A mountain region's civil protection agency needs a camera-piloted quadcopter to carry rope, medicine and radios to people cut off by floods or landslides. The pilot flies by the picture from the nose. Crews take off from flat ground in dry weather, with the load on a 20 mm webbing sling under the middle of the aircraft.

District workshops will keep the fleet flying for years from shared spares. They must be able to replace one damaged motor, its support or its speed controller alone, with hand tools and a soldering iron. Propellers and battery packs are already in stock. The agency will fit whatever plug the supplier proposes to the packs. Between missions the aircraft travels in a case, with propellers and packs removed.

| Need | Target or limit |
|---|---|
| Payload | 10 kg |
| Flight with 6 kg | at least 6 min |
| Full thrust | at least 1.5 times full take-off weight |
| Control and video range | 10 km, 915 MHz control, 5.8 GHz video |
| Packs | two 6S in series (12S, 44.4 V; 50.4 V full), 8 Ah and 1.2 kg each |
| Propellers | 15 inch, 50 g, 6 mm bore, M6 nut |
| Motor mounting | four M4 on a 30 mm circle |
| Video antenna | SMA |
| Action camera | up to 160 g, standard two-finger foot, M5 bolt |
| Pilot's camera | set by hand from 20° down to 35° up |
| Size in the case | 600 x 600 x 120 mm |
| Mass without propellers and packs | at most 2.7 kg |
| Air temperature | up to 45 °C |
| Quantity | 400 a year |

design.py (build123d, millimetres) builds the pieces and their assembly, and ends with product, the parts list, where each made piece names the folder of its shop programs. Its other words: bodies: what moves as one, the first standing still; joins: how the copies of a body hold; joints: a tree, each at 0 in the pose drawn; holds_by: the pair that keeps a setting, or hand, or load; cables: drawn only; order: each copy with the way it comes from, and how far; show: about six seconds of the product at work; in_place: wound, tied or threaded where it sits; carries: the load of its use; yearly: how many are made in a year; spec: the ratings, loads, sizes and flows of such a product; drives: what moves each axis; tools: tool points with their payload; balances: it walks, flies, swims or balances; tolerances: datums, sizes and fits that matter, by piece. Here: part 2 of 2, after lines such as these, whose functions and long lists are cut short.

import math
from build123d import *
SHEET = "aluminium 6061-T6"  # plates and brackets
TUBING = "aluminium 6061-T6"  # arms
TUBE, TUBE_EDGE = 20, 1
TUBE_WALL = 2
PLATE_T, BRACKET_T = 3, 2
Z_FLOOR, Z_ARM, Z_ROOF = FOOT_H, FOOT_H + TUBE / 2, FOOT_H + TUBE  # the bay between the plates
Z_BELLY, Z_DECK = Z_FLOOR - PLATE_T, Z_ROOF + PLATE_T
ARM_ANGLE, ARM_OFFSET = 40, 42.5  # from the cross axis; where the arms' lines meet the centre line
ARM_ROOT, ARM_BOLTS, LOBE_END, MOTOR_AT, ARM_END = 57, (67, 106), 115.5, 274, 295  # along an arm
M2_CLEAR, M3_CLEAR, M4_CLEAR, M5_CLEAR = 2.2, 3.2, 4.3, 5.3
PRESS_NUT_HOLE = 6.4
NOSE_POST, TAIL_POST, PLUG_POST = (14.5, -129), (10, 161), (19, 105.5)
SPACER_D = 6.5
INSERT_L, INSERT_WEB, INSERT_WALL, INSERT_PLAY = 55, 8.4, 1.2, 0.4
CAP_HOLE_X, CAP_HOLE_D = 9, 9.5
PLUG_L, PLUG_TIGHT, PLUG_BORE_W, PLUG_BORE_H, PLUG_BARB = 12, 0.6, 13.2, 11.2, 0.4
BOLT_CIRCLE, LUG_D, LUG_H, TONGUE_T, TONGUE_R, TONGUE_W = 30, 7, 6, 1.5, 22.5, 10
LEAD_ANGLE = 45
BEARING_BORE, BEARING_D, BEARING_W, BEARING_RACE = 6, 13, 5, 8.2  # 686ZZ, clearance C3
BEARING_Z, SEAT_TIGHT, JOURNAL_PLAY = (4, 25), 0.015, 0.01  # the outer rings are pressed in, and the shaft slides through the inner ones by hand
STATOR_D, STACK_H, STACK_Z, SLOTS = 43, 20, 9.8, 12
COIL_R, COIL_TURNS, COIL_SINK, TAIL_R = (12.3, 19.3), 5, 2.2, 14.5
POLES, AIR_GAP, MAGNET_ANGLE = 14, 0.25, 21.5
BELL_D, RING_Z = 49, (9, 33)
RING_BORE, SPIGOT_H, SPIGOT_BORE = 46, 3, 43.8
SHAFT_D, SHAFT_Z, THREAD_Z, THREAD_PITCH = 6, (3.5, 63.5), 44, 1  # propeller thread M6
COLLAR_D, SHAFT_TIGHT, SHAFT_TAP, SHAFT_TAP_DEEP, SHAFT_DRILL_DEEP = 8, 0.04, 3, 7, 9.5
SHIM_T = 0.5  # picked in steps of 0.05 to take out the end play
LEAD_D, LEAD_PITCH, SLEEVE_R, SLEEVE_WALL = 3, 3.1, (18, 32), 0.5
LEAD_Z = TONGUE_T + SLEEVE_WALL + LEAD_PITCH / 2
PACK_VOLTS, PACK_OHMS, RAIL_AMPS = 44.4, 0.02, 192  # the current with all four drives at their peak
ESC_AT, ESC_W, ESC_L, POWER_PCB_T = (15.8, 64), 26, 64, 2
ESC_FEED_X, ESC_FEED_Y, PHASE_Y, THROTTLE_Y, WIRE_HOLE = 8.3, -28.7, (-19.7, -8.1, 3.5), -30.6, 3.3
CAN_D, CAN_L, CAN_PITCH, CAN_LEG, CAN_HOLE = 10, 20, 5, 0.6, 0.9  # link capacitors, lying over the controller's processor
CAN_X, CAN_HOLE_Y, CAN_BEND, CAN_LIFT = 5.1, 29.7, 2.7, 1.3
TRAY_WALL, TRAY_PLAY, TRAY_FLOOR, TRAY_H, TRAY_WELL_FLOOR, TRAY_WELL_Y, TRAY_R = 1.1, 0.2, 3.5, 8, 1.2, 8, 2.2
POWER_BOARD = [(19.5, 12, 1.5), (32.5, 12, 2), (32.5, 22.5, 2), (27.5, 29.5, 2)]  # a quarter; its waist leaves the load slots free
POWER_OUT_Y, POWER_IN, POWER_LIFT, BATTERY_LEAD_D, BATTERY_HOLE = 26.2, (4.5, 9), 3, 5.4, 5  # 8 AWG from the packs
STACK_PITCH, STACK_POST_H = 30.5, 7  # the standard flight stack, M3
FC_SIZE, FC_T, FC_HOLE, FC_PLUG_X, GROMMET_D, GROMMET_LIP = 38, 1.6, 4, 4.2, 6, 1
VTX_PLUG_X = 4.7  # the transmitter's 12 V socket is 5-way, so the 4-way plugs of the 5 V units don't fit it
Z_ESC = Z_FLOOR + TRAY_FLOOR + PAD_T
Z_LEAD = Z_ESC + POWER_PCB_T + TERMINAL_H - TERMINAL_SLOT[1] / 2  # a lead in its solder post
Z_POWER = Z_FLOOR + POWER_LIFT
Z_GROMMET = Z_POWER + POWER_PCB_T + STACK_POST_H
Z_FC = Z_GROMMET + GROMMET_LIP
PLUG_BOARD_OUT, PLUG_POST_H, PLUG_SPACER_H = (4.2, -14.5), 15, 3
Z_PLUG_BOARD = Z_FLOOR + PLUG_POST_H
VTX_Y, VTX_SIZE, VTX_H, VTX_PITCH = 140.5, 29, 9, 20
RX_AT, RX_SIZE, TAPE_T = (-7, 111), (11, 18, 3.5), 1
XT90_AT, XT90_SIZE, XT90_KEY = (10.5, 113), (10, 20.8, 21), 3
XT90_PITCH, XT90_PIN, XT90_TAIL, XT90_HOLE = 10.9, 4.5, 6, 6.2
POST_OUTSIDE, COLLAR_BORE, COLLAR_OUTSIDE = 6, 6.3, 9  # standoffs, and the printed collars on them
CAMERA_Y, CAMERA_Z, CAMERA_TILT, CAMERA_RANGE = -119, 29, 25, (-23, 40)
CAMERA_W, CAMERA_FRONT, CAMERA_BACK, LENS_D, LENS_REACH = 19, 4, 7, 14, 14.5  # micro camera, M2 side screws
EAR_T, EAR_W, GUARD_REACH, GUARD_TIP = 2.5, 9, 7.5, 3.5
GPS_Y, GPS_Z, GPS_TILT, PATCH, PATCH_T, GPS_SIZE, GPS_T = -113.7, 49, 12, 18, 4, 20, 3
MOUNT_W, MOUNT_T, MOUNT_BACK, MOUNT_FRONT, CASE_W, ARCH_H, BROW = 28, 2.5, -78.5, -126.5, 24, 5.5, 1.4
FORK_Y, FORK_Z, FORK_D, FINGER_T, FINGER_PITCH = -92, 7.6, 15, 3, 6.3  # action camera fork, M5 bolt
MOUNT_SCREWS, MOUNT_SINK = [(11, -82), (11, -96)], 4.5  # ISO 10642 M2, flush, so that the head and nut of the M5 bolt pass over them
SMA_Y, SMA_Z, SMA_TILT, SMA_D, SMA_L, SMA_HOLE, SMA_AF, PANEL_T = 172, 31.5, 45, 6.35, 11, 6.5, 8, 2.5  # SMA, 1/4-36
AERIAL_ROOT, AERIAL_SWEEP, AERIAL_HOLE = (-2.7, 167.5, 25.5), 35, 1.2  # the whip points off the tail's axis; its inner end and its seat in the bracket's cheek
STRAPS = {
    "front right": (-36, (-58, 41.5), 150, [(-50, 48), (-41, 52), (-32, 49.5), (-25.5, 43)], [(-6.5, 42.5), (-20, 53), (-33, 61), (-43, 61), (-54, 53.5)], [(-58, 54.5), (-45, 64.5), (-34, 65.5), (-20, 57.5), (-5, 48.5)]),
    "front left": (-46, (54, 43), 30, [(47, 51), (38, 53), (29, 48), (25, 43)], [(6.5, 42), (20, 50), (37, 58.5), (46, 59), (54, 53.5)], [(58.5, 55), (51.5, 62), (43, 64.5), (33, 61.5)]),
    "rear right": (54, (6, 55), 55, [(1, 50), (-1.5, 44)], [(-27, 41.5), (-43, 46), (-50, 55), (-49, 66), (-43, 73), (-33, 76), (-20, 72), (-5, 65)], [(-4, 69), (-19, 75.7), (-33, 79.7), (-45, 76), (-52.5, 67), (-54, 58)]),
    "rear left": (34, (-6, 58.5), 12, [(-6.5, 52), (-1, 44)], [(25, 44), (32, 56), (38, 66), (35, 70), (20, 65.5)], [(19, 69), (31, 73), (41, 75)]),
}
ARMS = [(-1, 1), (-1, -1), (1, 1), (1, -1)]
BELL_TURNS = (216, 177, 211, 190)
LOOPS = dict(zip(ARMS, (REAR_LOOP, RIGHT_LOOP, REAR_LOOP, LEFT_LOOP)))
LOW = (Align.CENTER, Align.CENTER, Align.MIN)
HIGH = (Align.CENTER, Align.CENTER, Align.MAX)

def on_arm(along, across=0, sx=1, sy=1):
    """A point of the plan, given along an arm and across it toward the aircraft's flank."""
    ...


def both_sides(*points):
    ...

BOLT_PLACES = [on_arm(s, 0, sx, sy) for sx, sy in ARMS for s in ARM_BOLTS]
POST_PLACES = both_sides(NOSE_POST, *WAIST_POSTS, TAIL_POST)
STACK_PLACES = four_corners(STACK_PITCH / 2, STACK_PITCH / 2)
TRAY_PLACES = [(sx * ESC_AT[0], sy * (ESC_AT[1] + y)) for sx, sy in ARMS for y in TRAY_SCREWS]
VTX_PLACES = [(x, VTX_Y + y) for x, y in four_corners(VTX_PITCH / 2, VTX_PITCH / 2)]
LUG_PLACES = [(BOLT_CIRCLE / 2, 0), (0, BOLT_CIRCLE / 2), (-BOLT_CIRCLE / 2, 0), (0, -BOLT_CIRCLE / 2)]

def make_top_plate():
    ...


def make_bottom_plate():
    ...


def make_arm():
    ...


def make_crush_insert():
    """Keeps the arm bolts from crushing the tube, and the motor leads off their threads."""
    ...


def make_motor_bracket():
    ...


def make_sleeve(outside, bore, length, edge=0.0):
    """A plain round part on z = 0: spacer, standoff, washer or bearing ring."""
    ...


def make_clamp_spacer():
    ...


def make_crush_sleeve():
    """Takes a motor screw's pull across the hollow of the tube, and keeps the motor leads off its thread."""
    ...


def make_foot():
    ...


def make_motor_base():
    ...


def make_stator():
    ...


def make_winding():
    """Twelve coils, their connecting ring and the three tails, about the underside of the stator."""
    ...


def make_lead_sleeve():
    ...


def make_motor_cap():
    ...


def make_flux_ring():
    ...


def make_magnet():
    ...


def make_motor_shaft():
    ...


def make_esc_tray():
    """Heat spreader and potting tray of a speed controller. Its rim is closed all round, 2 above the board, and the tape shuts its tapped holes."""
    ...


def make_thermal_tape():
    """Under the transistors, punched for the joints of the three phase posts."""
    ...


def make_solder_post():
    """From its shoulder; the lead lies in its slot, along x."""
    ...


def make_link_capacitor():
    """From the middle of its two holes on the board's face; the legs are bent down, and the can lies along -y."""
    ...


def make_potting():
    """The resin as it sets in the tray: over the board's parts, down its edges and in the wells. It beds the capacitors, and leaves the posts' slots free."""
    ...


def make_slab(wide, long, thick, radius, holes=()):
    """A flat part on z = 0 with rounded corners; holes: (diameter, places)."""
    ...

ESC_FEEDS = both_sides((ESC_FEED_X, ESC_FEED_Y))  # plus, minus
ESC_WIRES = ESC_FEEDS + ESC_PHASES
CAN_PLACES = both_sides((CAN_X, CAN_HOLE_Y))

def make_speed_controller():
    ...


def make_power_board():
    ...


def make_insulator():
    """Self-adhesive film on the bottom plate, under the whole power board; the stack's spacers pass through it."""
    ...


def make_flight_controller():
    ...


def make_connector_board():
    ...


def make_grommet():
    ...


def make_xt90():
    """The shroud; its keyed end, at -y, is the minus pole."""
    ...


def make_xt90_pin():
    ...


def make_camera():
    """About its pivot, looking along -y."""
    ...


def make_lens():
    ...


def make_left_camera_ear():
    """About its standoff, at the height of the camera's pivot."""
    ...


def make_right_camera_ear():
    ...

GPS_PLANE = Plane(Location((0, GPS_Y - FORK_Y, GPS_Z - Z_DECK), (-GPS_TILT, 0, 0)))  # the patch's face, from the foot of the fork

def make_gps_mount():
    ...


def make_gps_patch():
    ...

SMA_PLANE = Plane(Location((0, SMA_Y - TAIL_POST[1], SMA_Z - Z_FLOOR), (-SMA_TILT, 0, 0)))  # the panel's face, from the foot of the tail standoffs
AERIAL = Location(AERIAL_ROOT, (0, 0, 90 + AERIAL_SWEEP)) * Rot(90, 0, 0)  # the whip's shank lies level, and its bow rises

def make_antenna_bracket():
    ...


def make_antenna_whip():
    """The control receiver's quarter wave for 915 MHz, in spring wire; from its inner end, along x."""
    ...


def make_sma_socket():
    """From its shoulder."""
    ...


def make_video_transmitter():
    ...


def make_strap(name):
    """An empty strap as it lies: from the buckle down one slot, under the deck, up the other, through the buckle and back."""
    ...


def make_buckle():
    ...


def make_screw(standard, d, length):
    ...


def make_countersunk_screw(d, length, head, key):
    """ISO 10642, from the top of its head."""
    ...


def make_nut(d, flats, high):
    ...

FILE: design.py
def make_press_nut():
    with BuildPart() as nut:
        Cylinder(8.7 / 2, 2, align=LOW)
        Cylinder(PRESS_NUT_HOLE / 2, 0.9, align=HIGH)
        Hole(5 / 2)
    return nut.part


def arm_place(sx, sy, along, z):
    """A frame on an arm, its x pointing outward."""
    return Location((*on_arm(along, 0, sx, sy), z), (0, 0, math.degrees(math.atan2(sy * math.sin(math.radians(ARM_ANGLE)), sx * math.cos(math.radians(ARM_ANGLE))))))


def at(places, z, upside_down=False):
    return [Location((x, y, z), (180 * upside_down, 0, 0)) for x, y in places]


ROOTS = [arm_place(sx, sy, ARM_ROOT, Z_ARM) for sx, sy in ARMS]
MOTORS = [arm_place(sx, sy, MOTOR_AT, Z_ROOF) for sx, sy in ARMS]
BASES = [motor * Rot(0, 0, -90 * (sx == sy)) for motor, (sx, sy) in zip(MOTORS, ARMS)]  # the leads leave toward the flank
LEAD_WAYS = [base * Rot(0, 0, LEAD_ANGLE) for base in BASES]
BELLS = [motor * Rot(0, 0, turn) for motor, turn in zip(MOTORS, BELL_TURNS)]
TRAYS = [Location((sx * ESC_AT[0], sy * ESC_AT[1], Z_FLOOR), (0, 0, 90 - 90 * sy)) for sx, sy in ARMS]
PLUGS = [Location((side * XT90_AT[0], XT90_AT[1], Z_PLUG_BOARD + POWER_PCB_T), (0, 0, 90 - 90 * side)) for side in (-1, 1)]
CAMERA = Location((0, CAMERA_Y, CAMERA_Z), (-CAMERA_TILT, 0, 0))
CAMERA_PIVOTS = [CAMERA * Location((side * (CAMERA_W / 2 + EAR_T), 0, 0), (0, side * 90, 0)) for side in (-1, 1)]
FORK = Pos(0, FORK_Y, Z_DECK)
GPS = FORK * Location(GPS_PLANE)
TAIL = Pos(0, TAIL_POST[1], Z_FLOOR)
SMA = TAIL * Location(SMA_PLANE)
BOARDS = [tray * Pos(0, 0, Z_ESC + POWER_PCB_T - Z_FLOOR) for tray in TRAYS]  # the upper faces of the speed controllers
# The way in which each phase lead arrives at its post, by the end of the aircraft: x outward, y away from the middle
LANDINGS = {-1: [(-0.95, 0.3, 0), (-0.8, 0.6, 0), (-0.65, 0.75, 0)], 1: [(-0.8, -0.6, 0), (-0.92, -0.4, 0), (-1, 0, 0)]}
TERMINALS = [board * Location((x, y, 0), (0, 0, math.degrees(math.atan2(dy, sx * sy * dx))))
             for board, (sx, sy) in zip(BOARDS, ARMS) for (x, y), (dx, dy, _) in zip(ESC_WIRES, [(0, 1, 0)] * 2 + LANDINGS[sy])]

if __name__ == "__main__":
    arm, insert, foot, bracket, spacer, crush_sleeve = make_arm(), make_crush_insert(), make_foot(), make_motor_bracket(), make_clamp_spacer(), make_crush_sleeve()
    base, stator, winding, sleeve = make_motor_base(), make_stator(), make_winding(), make_lead_sleeve()
    cap, ring, magnet, shaft = make_motor_cap(), make_flux_ring(), make_magnet(), make_motor_shaft()
    inner, outer = make_sleeve(BEARING_RACE, BEARING_BORE, BEARING_W), make_sleeve(BEARING_D, BEARING_RACE + 0.4, BEARING_W, 0.3)
    shim, washer = make_sleeve(COLLAR_D, SHAFT_D + 0.1, SHIM_T), make_sleeve(7, M3_CLEAR, 0.5)
    post, plug_post, stack_post = (make_sleeve(POST_OUTSIDE, 3, length, 0.2) for length in (TUBE, PLUG_POST_H, STACK_POST_H))
    plug_spacer, stack_spacer = (make_sleeve(POST_OUTSIDE, M3_CLEAR, length) for length in (PLUG_SPACER_H, POWER_LIFT))
    m3x6, m3x8, m3x12 = (make_screw("ISO7380", 3, length) for length in (6, 8, 12))
    m2x6, m2x6_sunk, m4x28, m5x35 = make_screw("ISO4762", 2, 6), make_countersunk_screw(2, 6, MOUNT_SINK, 1.3), make_screw("ISO7380", 4, 28), make_screw("ISO7380", 5, 35)
    press_nut, grommet, buckle = make_press_nut(), make_grommet(), make_buckle()
    tray, pad, esc, terminal, can, potting = make_esc_tray(), make_thermal_tape(), make_speed_controller(), make_solder_post(), make_link_capacitor(), make_potting()
    xt90, xt90_pin = make_xt90(), make_xt90_pin()
    assembly = Compound(children=[
        Pos(0, 0, Z_BELLY) * make_bottom_plate(),  # Bottom plate-1
        Pos(0, 0, Z_ROOF) * make_top_plate(),  # Top plate-1
        *[place * arm for place in ROOTS],  # Arm
        *[place * insert for place in ROOTS],  # Crush insert
        *[arm_place(sx, sy, ARM_END, Z_ARM) * foot for sx, sy in ARMS],  # Foot
        *[place * m5x35 for place in at(BOLT_PLACES, Z_DECK)],  # Arm bolt
        *[place * press_nut for place in at(BOLT_PLACES, Z_BELLY, True)],  # Press nut
        *[motor * Pos(0, 0, -TUBE - BRACKET_T) * bracket for motor in MOTORS],  # Motor bracket
        *[motor * place * spacer for motor in MOTORS for place in at(LUG_PLACES[1::2], -TUBE)],  # Clamp spacer
        *[motor * place * crush_sleeve for motor in MOTORS for place in at(LUG_PLACES[::2], -TUBE)],  # Crush sleeve
        *[motor * place * m4x28 for motor in MOTORS for place in at(LUG_PLACES, -TUBE - BRACKET_T, True)],  # Motor screw
        *[place * base for place in BASES],  # Motor base
        *[place * Pos(0, 0, STACK_Z) * stator for place in LEAD_WAYS],  # Stator
        *[place * Pos(0, 0, STACK_Z) * winding for place in LEAD_WAYS],  # Winding
        *[place * Pos(0, 0, LEAD_Z) * sleeve for place in LEAD_WAYS],  # Lead sleeve
        *[motor * Pos(0, 0, z) * outer for motor in MOTORS for z in BEARING_Z],  # Bearing outer ring
        *[motor * Pos(0, 0, z) * inner for motor in MOTORS for z in BEARING_Z],  # Bearing inner ring
        *[bell * shaft for bell in BELLS],  # Motor shaft
        *[bell * cap for bell in BELLS],  # Motor cap
        *[bell * Pos(0, 0, RING_Z[0]) * ring for bell in BELLS],  # Flux ring
        *[bell * Location((0, 0, RING_Z[1] - SPIGOT_H - STACK_H), (0, 0, (k + 0.5) * 360 / POLES - MAGNET_ANGLE / 2)) * magnet for bell in BELLS for k in range(POLES)],  # Magnet
        *[bell * Pos(0, 0, SHAFT_Z[0]) * shim for bell in BELLS],  # Shim

        *[bell * Pos(0, 0, SHAFT_Z[0] - 0.5) * washer for bell in BELLS],  # Shaft washer
        *[bell * Location((0, 0, SHAFT_Z[0] - 0.5), (180, 0, 0)) * m3x6 for bell in BELLS],  # Shaft screw
        *[place * post for place in at(POST_PLACES, Z_FLOOR)],  # Standoff
        *[place * m3x8 for place in at(POST_PLACES + both_sides(PLUG_POST), Z_BELLY, True)],  # Belly screw
        *[place * m3x8 for place in at(POST_PLACES, Z_DECK)],  # Deck screw
        *[place * tray for place in TRAYS],  # Controller tray
        *[place * Pos(0, 0, TRAY_FLOOR) * pad for place in TRAYS],  # Thermal tape
        *[place * Pos(0, 0, Z_ESC - Z_FLOOR) * esc for place in TRAYS],  # Speed controller
        *[place * terminal for place in TERMINALS],  # Solder post
        *[board * place * can for board in BOARDS for place in at(CAN_PLACES, 0)],  # Link capacitor
        *[place * potting for place in TRAYS],  # Potting
        *[place * m3x6 for place in at(TRAY_PLACES, Z_BELLY, True)],  # Tray screw
        Pos(0, 0, Z_FLOOR) * make_insulator(),  # Insulator-1
        *[place * stack_spacer for place in at(STACK_PLACES, Z_FLOOR)],  # Stack spacer
        Pos(0, 0, Z_POWER) * make_power_board(),  # Power board-1
        *[place * stack_post for place in at(STACK_PLACES, Z_POWER + POWER_PCB_T)],  # Stack standoff
        *[place * m3x12 for place in at(STACK_PLACES, Z_BELLY, True)],  # Lower stack screw
        Pos(0, 0, Z_FC) * make_flight_controller(),  # Flight controller-1
        *[place * grommet for place in at(STACK_PLACES, Z_GROMMET)],  # Grommet
        *[place * m3x6 for place in at(STACK_PLACES, Z_FC + FC_T + GROMMET_LIP)],  # Upper stack screw
        *[place * plug_post for place in at(both_sides(PLUG_POST), Z_FLOOR)],  # Connector standoff
        Pos(0, XT90_AT[1], Z_PLUG_BOARD) * make_connector_board(),  # Connector board-1
        *[place * plug_spacer for place in at(both_sides(PLUG_POST), Z_ROOF - PLUG_SPACER_H)],  # Connector spacer
        *[place * m3x12 for place in at(both_sides(PLUG_POST), Z_DECK)],  # Connector screw
        *[place * xt90 for place in PLUGS],  # Battery plug
        *[place * Pos(0, way * XT90_PITCH / 2, 0) * xt90_pin for place in PLUGS for way in (-1, 1)],  # Battery plug pin
        CAMERA * make_camera(),  # Camera-1
        CAMERA * make_lens(),  # Camera lens-1
        Pos(-NOSE_POST[0], NOSE_POST[1], CAMERA_Z) * make_right_camera_ear(),  # Right camera ear-1
        Pos(*NOSE_POST, CAMERA_Z) * make_left_camera_ear(),  # Left camera ear-1
        *[place * m2x6 for place in CAMERA_PIVOTS],  # Camera screw
        FORK * make_gps_mount(),  # GPS mount-1
        GPS * make_gps_patch(),  # GPS patch-1
        GPS * Pos(0, 0, -PATCH_T - GPS_T) * make_slab(GPS_SIZE, GPS_SIZE, GPS_T, 1),  # GPS receiver-1
        *[place * m2x6_sunk for place in at(both_sides(*MOUNT_SCREWS), Z_DECK + MOUNT_T)],  # Mount screw
        TAIL * make_antenna_bracket(),  # Antenna bracket-1
        AERIAL * make_antenna_whip(),  # Antenna whip-1
        SMA * Pos(0, 0, -PANEL_T) * make_sma_socket(),  # SMA socket-1
        SMA * make_nut(SMA_D, SMA_AF, 2),  # SMA nut-1
        Pos(0, VTX_Y, Z_FLOOR) * make_video_transmitter(),  # Video transmitter-1
        *[place * m2x6 for place in at(VTX_PLACES, Z_BELLY, True)],  # Transmitter screw
        Pos(*RX_AT, Z_FLOOR) * make_slab(*RX_SIZE[:2], TAPE_T, 1),  # Receiver tape-1
        Pos(*RX_AT, Z_FLOOR + TAPE_T) * make_slab(*RX_SIZE, 1),  # Control receiver-1
        Pos(0, STRAPS["front right"][0], 0) * make_strap("front right"),  # Front right strap-1
        Pos(0, STRAPS["front left"][0], 0) * make_strap("front left"),  # Front left strap-1
        Pos(0, STRAPS["rear right"][0], 0) * make_strap("rear right"),  # Rear right strap-1
        Pos(0, STRAPS["rear left"][0], 0) * make_strap("rear left"),  # Rear left strap-1
        *[Location((x, y, z), (0, -angle, 0)) * buckle for y, (x, z), angle, *_ in STRAPS.values()],  # Buckle
    ])


def way(x, y, z):
    return [round(v, 3) for v in Vector(x, y, z).normalized()]


def cable(d, finish, points):
    """points: (place, direction) on the frame, or (place, direction, body)."""
    return {"d": d, "finish": finish, "through": [[p[2] if len(p) > 2 else "frame", [round(v, 2) for v in p[0]], way(*p[1])] for p in points]}


def flat_lead(colours, across, points):
    """The cores of a JST SH lead, side by side at its pitch of 1."""
    return [cable(0.8, f"{colour} plastic", [(Vector(p) + Vector(across) * (k - (len(colours) - 1) / 2), d) for p, d in points]) for k, colour in enumerate(colours)]


def motor_leads(sx, sy):
    """Three leads: out of the sleeve, round into the foot, down the tube and to the controller's pads."""
    def place(along, across, z):
        return Vector(*on_arm(along, across, sx, sy), z)

    def turn(along, across, z):
        return place(along, across, z) - place(0, 0, 0)

    out, z_out, hole = math.sqrt(0.5), Z_ROOF + LEAD_Z, ARM_END + CAP_HOLE_X
    channel, beside = (INSERT_WEB + TUBE - 2 * TUBE_WALL) / 4, -(SPACER_D + PLUG_BORE_W) / 4
    middle = [
        ((MOTOR_AT + (TAIL_R + 1) * out, (TAIL_R + 1) * out, z_out), (1, 1, 0), (1, -1, 0)),
        ((MOTOR_AT + SLEEVE_R[1] * out, SLEEVE_R[1] * out, z_out), (1, 1, 0), (1, -1, 0)),
        *LOOPS[sx, sy],
        ((hole + 0.7, TUBE / 2, Z_ARM), (-0.34, -0.94, 0), (0, 0, 1)),
        ((hole - 0.6, PLUG_BORE_W / 2, Z_ARM), (-0.34, -0.94, 0), (0, 0, 1)),
        ((MOTOR_AT + BOLT_CIRCLE / 2, beside, Z_ARM), (-1, 0, 0), (0, 0, 1)),
        ((MOTOR_AT - BOLT_CIRCLE / 2, beside, Z_ARM), (-1, 0, 0), (0, 0, 1)),
        ((ARM_ROOT + INSERT_L + 5, channel, Z_ARM), (-1, 0, 0), (0, 0, 1)),
        ((ARM_ROOT, channel, Z_ARM), (-1, 0, 0), (0, 0, 1))]
    bay = {  # in the bay, from the lowest lead to the highest: x, y, z and direction; then the post
        -1: [([((44, 63.5, 23.5), (0.2, -1, 0.15)), ((40.5, 53, 26), (-0.7, -0.7, 0.2)), ((32, 50.5, 26.6), (-1, 0.2, 0))], 2),
             ([((44, 67, 26.5), (-0.05, -1, 0.1)), ((45, 53, 28), (-0.25, -0.95, 0.05)), ((37, 44.5, 28.5), (-0.95, -0.25, 0))], 1),
             ([((44, 68.5, 29.5), (-0.15, -1, 0.1)), ((47.5, 51, 31), (-0.05, -1, 0)), ((37.5, 39.5, 30.5), (-1, -0.15, -0.1))], 0)],
        1: [([((36, 68.5, 25.5), (-1, -0.3, 0.25))], 2),
            ([((36, 65, 27.5), (-0.8, -0.65, 0.1))], 1),
            ([((37, 63, 30.5), (-0.6, -0.8, 0))], 0)]}[sy]
    leads = []
    for k, (bends, post) in zip((-1, 0, 1), bay):
        points = [(place(*p) + turn(*side).normalized() * k * LEAD_PITCH, turn(*d)) for p, d, side in middle]
        bends = [*bends, ((ESC_AT[0], ESC_AT[1] + PHASE_Y[post], Z_LEAD), LANDINGS[sy][post])]
        leads.append(cable(LEAD_D, "black rubber", points + [((sx * p[0], sy * p[1], p[2]), (sx * d[0], sy * d[1], d[2])) for p, d in bends]))
    return leads


def controller_leads(sx, sy):
    """Plus, minus and the throttle lead from the power board to one controller."""
    x, near, low = sx * ESC_AT[0], sy * POWER_OUT_Y, Z_POWER + POWER_PCB_T
    post, pads, arch = sy * (ESC_AT[1] + ESC_FEED_Y), sy * (ESC_AT[1] + THROTTLE_Y), low + SH_H
    return [*[cable(LEAD_D, finish, [((x + sy * dx, near, low + LEAD_D / 2), (0, sy, 1.55)), ((x + sy * dx, post, Z_LEAD), (0, sy, -0.15))]) for (dx, _), finish in zip(ESC_FEEDS, ("red rubber", "black rubber"))],
            *flat_lead(("yellow", "white", "black"), (sy, 0, 0), [((x, near, arch), UP), ((x, (near + pads) / 2, arch + abs(pads - near) / 2), (0, sy, 0)), ((x, pads, arch), DOWN), ((x, pads, Z_ESC + POWER_PCB_T), DOWN)])]


def battery_lead(side, finish):
    """From under the connector board, forward between the link capacitors, over the solder posts and down to the power board."""
    x, z = side * (BATTERY_LEAD_D / 2 + 0.1), Z_PLUG_BOARD - BATTERY_LEAD_D / 2
    return cable(BATTERY_LEAD_D, finish, [((side * PLUG_BOARD_OUT[0], XT90_AT[1] + PLUG_BOARD_OUT[1], z + 1), (-side * 0.35, -1, -0.2)), ((x, 90, z), (0, -1, 0)), ((x, 40, z + 3), (0, -1, 0)),
                                          ((x, 20, 25.5), (side * 0.08, -1, -0.35)), ((side * POWER_IN[0], POWER_IN[1], Z_POWER + POWER_PCB_T + 1.5), (side * 0.2, -1, -0.2))])


def tail_lead(plug_x, colours, end):
    """A lead from the flight controller, over a rear controller's capacitors and down under the connector board."""
    side = math.copysign(1, plug_x)
    x, over = side * ESC_AT[0], Z_ESC + POWER_PCB_T + CAN_LIFT + CAN_D
    return flat_lead(colours, (1, 0, 0), [((plug_x, FC_SIZE / 2, Z_PLUG), (0, 1, 0)), ((x, 68, over), (0, 1, 0)), ((x, 90, over), (0, 1, 0)),
                                          ((x - side * 2, 97.5, 28), (-side * 0.45, 0.7, -0.6)), *end])


def nose_lead(side, k):
    """One of two twisted pairs that loop round the nose, to the camera (+x) or the GPS receiver (-x)."""
    x, grow = FC_PLUG_X + 1.2 * k, 1.3 * k
    points = [((x, -FC_SIZE / 2, Z_PLUG), (0, -1, 0)), ((14 + grow, -45, 32 + 0.6 * grow), (0.7, -1, 0)), ((28.4, -72, 32 + 0.9 * grow), (0.15, -1, -0.05)), ((30.5 + grow, -95, 27 + grow), (0, -1, -0.3)),
              ((19, -110 - grow, 23.5 + grow), (-1, -0.15, 0))]
    points = [((side * p[0], p[1], p[2]), (side * d[0], d[1], d[2])) for p, d in points]
    if side > 0:
        return cable(2.2, "black rubber", points + [(tuple((CAMERA * Pos(4, CAMERA_BACK + 1.7, 2 + 1.2 * k)).position), (-1, 0, 0), "camera")])
    return cable(2.2, "black rubber", points + [((-5.5 - grow, -105.5, 33), (0.15, 0, 1)), (tuple((GPS * Pos(-5 - grow, 8, -PATCH_T - GPS_T)).position), (0, -0.3, 1))])


def names(piece, count, first=1):
    return [f"{piece}-{k}" for k in range(first, first + count)]


def of_arm(n, piece, each=1):
    return names(piece, each, (n - 1) * each + 1)


def put(copies, direction, travel):
    return {"put": copies, "from": way(*direction), "travel": travel}


def arm_steps(n):
    """Rotor, motor and arm n, each built aside."""
    outward, leads = (tuple(Plane(place[n - 1]).x_dir) for place in (ROOTS, LEAD_WAYS))
    rings = list(zip(of_arm(n, "Bearing outer ring", 2), of_arm(n, "Bearing inner ring", 2)))
    rotor = [{"put": [f"Motor cap-{n}"]}, put([f"Motor shaft-{n}"], DOWN, 40), put([f"Flux ring-{n}"], DOWN, 35), put(of_arm(n, "Magnet", POLES), DOWN, 30)]
    motor = [{"put": [f"Motor base-{n}"]}, put(list(rings[0]), DOWN, 15), put(list(rings[1]), UP, 10), put([f"Stator-{n}", f"Winding-{n}"], UP, 35), put([f"Lead sleeve-{n}"], leads, 15),
             put([f"@rotor {n}"], UP, 40), put([f"Shim-{n}"], DOWN, 10), put([f"Shaft washer-{n}"], DOWN, 10), put([f"Shaft screw-{n}"], DOWN, 15)]
    arm = [{"put": [f"Arm-{n}"]}, put([f"Crush insert-{n}"], [-v for v in outward], INSERT_L + 5), put([f"@motor {n}"], UP, 10), put(of_arm(n, "Clamp spacer", 2) + of_arm(n, "Crush sleeve", 2), DOWN, 25),
           put([f"Motor bracket-{n}"], DOWN, 10), put(of_arm(n, "Motor screw", 4), DOWN, 35), put([f"Foot-{n}"], outward, 20)]
    return [{"group": f"rotor {n}", "steps": rotor}, {"group": f"motor {n}", "steps": motor}, {"group": f"arm {n}", "steps": arm}, put([f"@arm {n}"], UP, 30)]


def controller_steps(n):
    """Posts, capacitors and the throttle lead are soldered to the loose board. It is then taped down and potted, and the heavy leads go into the posts once it is aboard."""
    board = [{"put": [f"Speed controller-{n}"]}, put(of_arm(n, "Solder post", 5), UP, 10), *[put([can], UP, 10) for can in of_arm(n, "Link capacitor", 2)]]
    controller = [{"put": [f"Controller tray-{n}"]}, put([f"Thermal tape-{n}"], UP, 10), put([f"@board {n}"], UP, 15), {"put": [f"Potting-{n}"], "in_place": "poured"}]
    return [{"group": f"board {n}", "steps": board}, {"group": f"controller {n}", "steps": controller}, put([f"@controller {n}"], UP, 25)]


def arm_joins(n):
    return [[f"Foot-{n}", f"Arm-{n}", "press"], [f"Crush insert-{n}", f"Arm-{n}", "glue"], [f"Stator-{n}", f"Motor base-{n}", "glue"], [f"Lead sleeve-{n}", f"Motor base-{n}", "glue"],
            [f"Motor shaft-{n}", f"Motor cap-{n}", "press"], [f"Flux ring-{n}", f"Motor cap-{n}", "glue"],
            *[[ring, f"Motor base-{n}", "press"] for ring in of_arm(n, "Bearing outer ring", 2)],
            *[[magnet, f"Flux ring-{n}", "glue"] for magnet in of_arm(n, "Magnet", POLES)], *[[nut, "Bottom plate-1", "press"] for nut in of_arm(n, "Press nut", 2)],
            # Medium thread-locker, which a key undoes. The frame's other screws get it too, and are not listed
            [f"Shaft screw-{n}", f"Motor shaft-{n}", "glue"], *[[screw, f"Motor base-{n}", "glue"] for screw in of_arm(n, "Motor screw", 4)],
            *[[part, f"Speed controller-{n}", "solder"] for part in of_arm(n, "Solder post", 5) + of_arm(n, "Link capacitor", 2)],
            [f"Thermal tape-{n}", f"Controller tray-{n}", "glue"], [f"Speed controller-{n}", f"Thermal tape-{n}", "glue"],
            [f"Potting-{n}", f"Controller tray-{n}", "glue"], [f"Potting-{n}", f"Speed controller-{n}", "glue"]]


def tapped(d, pitch, start, end, male=False):
    return {"male": male, "d": d, "pitch": pitch, "from": list(start), "to": list(end)}


def standoff(length):
    return {"bought": f"aluminium round spacer M3 x {length}, threaded, outside 6", "material": "aluminium", "finish": "black anodised", "grams": round(0.06 * length, 2), "threads": [tapped(3, 0.5, (0, 0, 0), (0, 0, length))]}


def spacer_ring(length):
    return {"bought": f"aluminium round spacer M3 x {length}, bore 3.2, outside 6", "material": "aluminium", "finish": "black anodised", "grams": round(0.055 * length, 2)}


def black_screw(name):
    return {"bought": name, "finish": "blackened steel"}


UP, DOWN, FOUR = (0, 0, 1), (0, 0, -1), (1, 2, 3, 4)
SH_H, SH_MIDDLE = 4.3, 1.5  # JST SH: height of an upright socket, middle of a lying one
Z_PLUG = Z_FC + FC_T + SH_MIDDLE
BLACK_PLASTIC, ANODISED = "#1b1b1d plastic", "black anodised"
STATOR = "wound stator 43 x 20, 12 slots, 0.2 mm silicon steel, 350 KV, 35 mOhm, 12S, 73 A peak, with three 14 AWG leads"
BATTERY_PLUG = "XT90-S anti-spark connector pair, 90 A, 5.6 Ohm precharge contact: male half"  # the socket half goes with the kit, for the pack's lead
STRAP = "hook-and-loop battery strap 20 x 260 with steel buckle"
STRAP_NAMES = [f"{name.capitalize()} strap" for name in STRAPS]
SPINS = (-1, 1, 1, -1)  # motors 1 and 4 turn clockwise

product = {
    "name": "Long-range heavy-lift FPV quadcopter, 15-inch class, 12S",
    "yearly": 400,
    "pieces": {
        "Bottom plate": {"folder": "bottom_plate", "material": SHEET, "finish": ANODISED},
        "Top plate": {"folder": "top_plate", "material": SHEET, "finish": ANODISED},
        "Arm": {"folder": "arm", "material": TUBING, "finish": ANODISED},
        "Motor bracket": {"folder": "motor_bracket", "material": SHEET, "finish": ANODISED},
        "Crush insert": {"folder": "crush_insert", "material": "aluminium 6063-T6", "finish": ANODISED},
        "Foot": {"folder": "foot", "material": "TPU", "finish": BLACK_PLASTIC},
        "Clamp spacer": {"folder": "clamp_spacer", "material": "aluminium 6061-T6", "finish": ANODISED},
        "Crush sleeve": {"folder": "crush_sleeve", "material": "aluminium 6061-T6", "finish": ANODISED},
        "Motor base": {"folder": "motor_base", "material": "aluminium 7075-T6", "finish": ANODISED},
        "Motor cap": {"folder": "motor_cap", "material": "aluminium 7075-T6", "finish": ANODISED},
        "Flux ring": {"folder": "flux_ring", "material": "mild steel S235", "finish": "#202124 paint"},
        "Motor shaft": {"folder": "motor_shaft", "material": "stainless steel 420", "finish": "stainless steel",
                        "threads": [tapped(SHAFT_D, THREAD_PITCH, (0, 0, SHAFT_Z[1]), (0, 0, THREAD_Z), True), tapped(SHAFT_TAP, 0.5, (0, 0, SHAFT_Z[0]), (0, 0, SHAFT_Z[0] + SHAFT_TAP_DEEP))]},
        "Controller tray": {"folder": "controller_tray", "material": "aluminium 6061-T6", "finish": ANODISED},
        "Thermal tape": {"folder": "thermal_tape", "material": "silicone", "finish": "grey rubber"},  # solid, ceramic-filled, neutral (addition-cured) grade on glass cloth, self-adhesive on both faces, 1 W/mK, 4 kV
        "Insulator": {"folder": "insulator", "material": "PC V0", "finish": "black plastic"},
        "Speed controller": {"folder": "speed_controller", "material": "FR4", "finish": "black plastic"},
        "Power board": {"folder": "power_board", "material": "FR4", "finish": "black plastic"},
        "Flight controller": {"folder": "flight_controller", "material": "FR4", "finish": "black plastic"},
        "Connector board": {"folder": "connector_board", "material": "FR4", "finish": "black plastic"},
        "Left camera ear": {"folder": "left_camera_ear", "material": "PA12", "finish": BLACK_PLASTIC},
        "Right camera ear": {"folder": "right_camera_ear", "material": "PA12", "finish": BLACK_PLASTIC},
        "GPS mount": {"folder": "gps_mount", "material": "PA12", "finish": BLACK_PLASTIC},
        "Antenna bracket": {"folder": "antenna_bracket", "material": "PA12", "finish": BLACK_PLASTIC},
        "Antenna whip": {"folder": "antenna_whip", "material": "stainless spring steel 301", "finish": "stainless steel"},
        "Stator": {"bought": STATOR, "material": "electrical steel", "finish": "#3c5a48 paint", "grams": 105},
        "Winding": {"bought": STATOR, "material": "copper", "finish": "copper", "grams": 50},
        "Magnet": {"bought": "arc magnet N45SH, 20 x 8.4 x 1.25, nickel plated", "material": "neodymium", "finish": "nickel", "grams": 1.55},
        "Lead sleeve": {"bought": "adhesive-lined heat-shrink sleeve 9/3 x 14", "material": "polyolefin", "finish": "black rubber", "grams": 0.3},
        "Bearing outer ring": {"bought": "BEARING 686"},
        "Bearing inner ring": {"bought": "BEARING 686"},
        "Shim": {"bought": "shim ring 6 x 8 x 0.5, brass", "material": "brass", "finish": "brass", "grams": 0.1},
        "Shaft washer": {"bought": "ISO7089 M3"},
        "Shaft screw": black_screw("ISO7380 M3x6"),
        "Motor screw": black_screw("ISO7380 M4x28"),
        "Arm bolt": black_screw("ISO7380 M5x35"),
        "Press nut": black_screw("CLINCH M5"),
        "Standoff": standoff(TUBE),
        "Connector standoff": standoff(PLUG_POST_H),
        "Stack standoff": standoff(STACK_POST_H),
        "Stack spacer": spacer_ring(POWER_LIFT),
        "Connector spacer": spacer_ring(PLUG_SPACER_H),
        "Belly screw": black_screw("ISO7380 M3x8"),
        "Deck screw": black_screw("ISO7380 M3x8"),
        "Tray screw": black_screw("ISO7380 M3x6"),
        "Lower stack screw": black_screw("ISO7380 M3x12"),
        "Upper stack screw": black_screw("ISO7380 M3x6"),
        "Connector screw": black_screw("ISO7380 M3x12"),
        "Camera screw": black_screw("ISO4762 M2x6 with nylon patch"),
        "Transmitter screw": black_screw("ISO4762 M2x6"),
        "Mount screw": black_screw("ISO10642 M2x6"),
        "Solder post": {"bought": "slotted solder post 4.5 x 5.5 for a 3.3 hole, tinned brass, 80 A", "material": "brass", "finish": "silver", "grams": 0.7},
        "Link capacitor": {"bought": "polymer capacitor 330 uF 80 V, radial 10 x 20, 15 mOhm, 5 A ripple", "material": "aluminium", "finish": "black plastic", "grams": 2.3},
        "Potting": {"bought": "two-part polyurethane potting resin, flame-retardant", "material": "resin", "finish": "black plastic", "grams": 5},
        "Grommet": {"bought": "silicone damping grommet M3 for a 4 mm hole", "material": "silicone", "finish": "blue rubber", "grams": 0.1},
        "Battery plug": {"bought": BATTERY_PLUG, "material": "nylon", "finish": "black plastic", "grams": 2.6},
        "Battery plug pin": {"bought": BATTERY_PLUG, "material": "brass", "finish": "silver", "grams": 2.4},
        "Camera": {"bought": "micro FPV camera 19 x 19, 1200 TVL, 5 V 0.6 W", "material": "ABS", "finish": "black plastic", "grams": 8,
                   "threads": [tapped(2, 0.4, (side * CAMERA_W / 2, 0, 0), (side * (CAMERA_W / 2 - 4.5), 0, 0)) for side in (-1, 1)]},
        "Camera lens": {"bought": "micro FPV camera 19 x 19, 1200 TVL, 5 V 0.6 W", "material": "glass", "finish": "#4a5258 plastic", "grams": 0.5},
        "GPS patch": {"bought": "M10 GPS receiver 20 x 20 with ceramic patch, 5 V 0.2 W", "material": "ceramic", "finish": "#e8cdb8 plastic", "grams": 5},
        "GPS receiver": {"bought": "M10 GPS receiver 20 x 20 with ceramic patch, 5 V 0.2 W", "material": "FR4", "finish": "black plastic", "grams": 2.5},
        "Video transmitter": {"bought": "5.8 GHz video transmitter, 1.6 W out, 12 V 7 W, finned case, 20 x 20 M2", "material": "aluminium", "finish": ANODISED, "grams": 16,
                              "threads": [tapped(2, 0.4, (x, y - VTX_Y, 0), (x, y - VTX_Y, 4.5)) for x, y in VTX_PLACES]},
        "Control receiver": {"bought": "ExpressLRS 915 MHz receiver with U.FL antenna lead, 5 V 0.5 W", "material": "FR4", "finish": "black plastic", "grams": 1.5},
        "Receiver tape": {"bought": "double-sided foam tape 11 x 18 x 1", "material": "foam", "finish": "grey rubber", "grams": 0.1},
        "SMA socket": {"bought": "SMA bulkhead socket on an RG178 pigtail", "material": "brass", "finish": "gold", "grams": 3.5, "threads": [tapped(SMA_D, 0.706, (0, 0, 0), (0, 0, SMA_L), True)]},
        "SMA nut": {"bought": "SMA panel nut 1/4-36", "material": "brass", "finish": "gold", "grams": 0.4, "threads": [tapped(SMA_D, 0.706, (0, 0, 0), (0, 0, 2))]},
        **{name: {"bought": STRAP, "material": "fabric", "finish": "#161617 fabric", "grams": 7} for name in STRAP_NAMES},
        "Buckle": {"bought": STRAP, "material": "steel", "finish": "nickel", "grams": 0.9},
    },
    "bodies": {
        "frame": ["Bottom plate-1"],
        **{f"rotor {n}": [*(f"{piece}-{n}" for piece in ("Motor shaft", "Motor cap", "Flux ring", "Shim", "Shaft washer", "Shaft screw")), *of_arm(n, "Bearing inner ring", 2), *of_arm(n, "Magnet", POLES)] for n in FOUR},
        "camera": ["Camera-1", "Camera lens-1", *names("Camera screw", 2)],
    },
    "joins": [
        *[join for n in FOUR for join in arm_joins(n)],
        *[[pin, "Connector board-1", "solder"] for pin in names("Battery plug pin", 4)],
        *[[f"{name}-1", "Top plate-1", "tie"] for name in STRAP_NAMES],  # threaded through two slots and its buckle
        ["Insulator-1", "Bottom plate-1", "glue"], ["GPS receiver-1", "GPS mount-1", "glue"], ["Receiver tape-1", "Bottom plate-1", "glue"], ["Control receiver-1", "Receiver tape-1", "glue"],
        ["Antenna whip-1", "Antenna bracket-1", "glue"],  # two-part epoxy; the core of the receiver's coax is first soldered to the whip's inner end, with flux for stainless, and sleeved
    ],
    "joints": [
        *[{"name": f"rotor {n}", "type": "hinge", "on": "frame", "moves": f"rotor {n}", "at": list(MOTORS[n - 1].position), "axis": [0, 0, 1]} for n in FOUR],
        {"name": "camera tilt", "type": "hinge", "on": "frame", "moves": "camera", "at": [0, CAMERA_Y, CAMERA_Z], "axis": [-1, 0, 0], "range": [v - CAMERA_TILT for v in CAMERA_RANGE],
         "holds_by": ["Left camera ear-1", "Camera-1"]},
    ],
    # 350 KV gives 0.027 N m an ampere: 1.1 N m at 40 A, 2 N m at 73 A; 9,000 rpm under load. Hover at the full 15 kg takes 1.05 N m, and 52 W in each winding
    "drives": [{"joint": f"rotor {n}", "by": [f"Stator-{n}", f"Flux ring-{n}"], "rated": 1.1, "peak": 2, "speed": 54000, "brake": False} for n in FOUR],
    "tools": [{"on": "Bottom plate-1", "at": [0, 0, Z_BELLY], "payload_kg": 10}],  # it hangs from a strap round the two rails of the waist
    "balances": True,

    # Rails
    #   44.4 V (50.4 full): two 6S packs in series on the connector board, two 8 AWG leads to the power board, and a 14 AWG pair to each
    #     speed controller (80 A); all are thin-wall silicone wire. Hover takes 56 A with 6 kg, and about 90 A with 10 kg.
    #     Each controller reads its own shunt and holds its winding to 73 A, which at 9,000 rpm is 48 A from the rail: both boards and
    #     the leads are laid out for 4 x 48 = 192 A. The XT90-S plugs take 90 A without end, and the flight controller, which reads the sum
    #     of the shunts, allows more than 100 A for 5 s only. Both packs wear XT90-S sockets: whichever goes on last charges the link
    #     through its precharge contact before its main contact closes.
    #     The packs are not part of the product. There is no main fuse, since one that opened would drop the aircraft.
    #   Link: 2 x 330 uF on each controller and 100 uF beside its leads on the power board, 3,040 uF of polymer capacitors that are
    #     rated for 53 A of ripple together; the four bridges make 40 A in hover with 10 kg. Cutting 192 A lifts the rail by 3.5 V.
    #   Surges: two 5.0SMDJ51A hold the rail to 76 V when all four motors brake (80 A), and to 82.4 V at their limit. Transistors, converters
    #     and ceramics on the rail stand 100 V or more, the link capacitors 80 V and surges of 92.
    #   12 V, 1 A: converter on the power board; 8-way lead to the flight controller, and on to the video transmitter. Each speed controller makes its own 12 V for the gates.
    #   5 V, 2 A: converter on the flight controller; camera, GPS receiver and control receiver. 3.3 V: a regulator on the flight controller and on each speed controller.
    # Motor n: speed controller n, by three 14 AWG leads through arm n; throttle and speed report by DShot, and its current, on its 3-way lead and the 8-way lead.
    #   The controller brakes it and senses its rotor by back-EMF: there is no brake and no encoder.
    # Camera: video input, two pairs. GPS receiver: UART 1, two pairs. Control receiver: UART 2, 4-way lead, coax to the whip. Video transmitter: UART 3 and video output, 5-way lead, coax to the SMA socket.
    # Stop: the radio's arming switch ends the throttle signals, loss of the link starts the flight home, and pulling either pack opens the only supply.
    "cables": [
        *[lead for sx, sy in ARMS for lead in motor_leads(sx, sy) + controller_leads(sx, sy)],
        battery_lead(-1, "red rubber"), battery_lead(1, "black rubber"),
        *[nose_lead(side, k) for side in (-1, 1) for k in (-1, 1)],
        *flat_lead(("white",) * 6 + ("black", "red"), (0, 1, 0), [((-POWER_BOARD[0][0], 0, Z_POWER + POWER_PCB_T + SH_MIDDLE), (-1, 0, 0)), ((-24, 0, Z_PLUG - 4.8), UP), ((-FC_SIZE / 2, 0, Z_PLUG), (1, 0, 0))]),
        *tail_lead(-FC_PLUG_X, ("yellow", "white", "black", "red"), [((RX_AT[0], RX_AT[1] - 4, Z_FLOOR + TAPE_T + RX_SIZE[2]), (0.3, 1, -0.6))]),
        *tail_lead(VTX_PLUG_X, ("yellow", "white", "black", "black", "red"), [((8, 110, 22), (-0.2, 1, -0.25)), ((6, VTX_Y - VTX_SIZE / 2, 20), (0, 1, 0))]),
        cable(1.8, "#8a5a3c plastic", [((0, VTX_Y + VTX_SIZE / 2, 20.5), (0, 1, 0)), (tuple((SMA * Pos(0, 0, -PANEL_T - 7)).position), tuple(SMA_PLANE.z_dir))]),
        cable(0.8, "grey plastic", [((RX_AT[0], RX_AT[1], Z_FLOOR + TAPE_T + RX_SIZE[2]), (0, 1, 0.5)), ((-4, 128, 27), (0.1, 1, 0.1)), ((-2.5, 156, 26), (0, 1, -0.2)), (AERIAL_ROOT, (-0.1, 1, -0.1))]),
    ],
    "order": [
        {"put": ["Bottom plate-1"]},
        put(names("Press nut", 8), DOWN, 10),
        put(names("Standoff", 8) + names("Connector standoff", 2), UP, 10), put(names("Belly screw", 10), DOWN, 15),
        *[step for n in FOUR for step in controller_steps(n)],
        put(names("Tray screw", 8), DOWN, 15),
        # The power board comes with its ten leads soldered in, clipped and inspected
        put(["Insulator-1"], UP, 25), put(names("Lower stack screw", 4), DOWN, 15), put(names("Stack spacer", 4), UP, 25), put(["Power board-1"], UP, 25), put(names("Stack standoff", 4), UP, 20),
        {"group": "flight controller", "steps": [{"put": ["Flight controller-1"]}, put(names("Grommet", 4), UP, 8)]},
        put(["@flight controller"], UP, 15), put(names("Upper stack screw", 4), UP, 15),
        put(["Receiver tape-1"], UP, 25), put(["Control receiver-1"], UP, 25), put(["Video transmitter-1"], UP, 25), put(names("Transmitter screw", 4), DOWN, 15),
        {"group": "antenna socket", "steps": [{"put": ["Antenna bracket-1"]}, put(["SMA socket-1"], tuple(-SMA_PLANE.z_dir), 35), put(["SMA nut-1"], tuple(SMA_PLANE.z_dir), 15),
                                              put(["Antenna whip-1"], tuple(Plane(AERIAL).x_dir), 15)]},
        put(["@antenna socket"], UP, 30),
        {"group": "battery plugs", "steps": [{"put": ["Connector board-1"]}, *[put([f"Battery plug-{n}", *of_arm(n, "Battery plug pin", 2)], UP, 10) for n in (1, 2)]]},
        put(["@battery plugs"], UP, 15), put(names("Connector spacer", 2), UP, 20),
        {"group": "nose camera", "steps": [{"put": ["Camera-1", "Camera lens-1"]}, put(["Right camera ear-1"], (-1, 0, 0), 10), put(["Left camera ear-1"], (1, 0, 0), 10),
                                           put(["Camera screw-1"], (-1, 0, 0), 10), put(["Camera screw-2"], (1, 0, 0), 10)]},
        put(["@nose camera"], UP, 25),
        *[step for n in FOUR for step in arm_steps(n)],
        {"group": "deck", "steps": [{"put": ["GPS mount-1"]}, put(["GPS patch-1", "GPS receiver-1"], tuple(-GPS_PLANE.z_dir), 20), put(["Top plate-1"], DOWN, 10),
                                    put(names("Mount screw", 4), UP, 20)]},
        put(["@deck"], UP, 30),
        put(names("Arm bolt", 8), UP, 40), put(names("Deck screw", 8) + names("Connector screw", 2), UP, 20),
        *[{"put": [f"{name}-1", f"Buckle-{n}"], "in_place": "threaded"} for n, name in zip(FOUR, STRAP_NAMES)],
    ],
    "show": [
        {"move": {"camera tilt": -CAMERA_TILT}, "seconds": 0.7},
        {"move": {"camera tilt": CAMERA_RANGE[1] - CAMERA_TILT}, "seconds": 0.8},
        {"move": {f"rotor {n}": 360 * spin for n, spin in zip(FOUR, SPINS)}, "seconds": 1.5},
        {"move": {"camera tilt": 0, **{f"rotor {n}": 2160 * spin for n, spin in zip(FOUR, SPINS)}}, "seconds": 3, "steady": True},
    ],
    "carries": [{"on": ["Bottom plate-1"], "newtons": 100}],
    # The bearing seats are 13 N6, the press fit for a light-alloy housing
    "tolerances": {"Motor base": {"features": [{"at": [0, 0, z + BEARING_W / 2], "d": BEARING_D - SEAT_TIGHT, "size": "JS6"} for z in BEARING_Z]}},
    "spec": {
        "grams": 2100,
        "volts": PACK_VOLTS,
        "mates": [["Motor shaft-1", "M6"], ["Motor base-1", "PCD 30"]],
        "loads": [{"on": "Motor base-1", "newtons": 70, "way": [0, 0, 1]}],  # a rotor's full thrust
    },
}
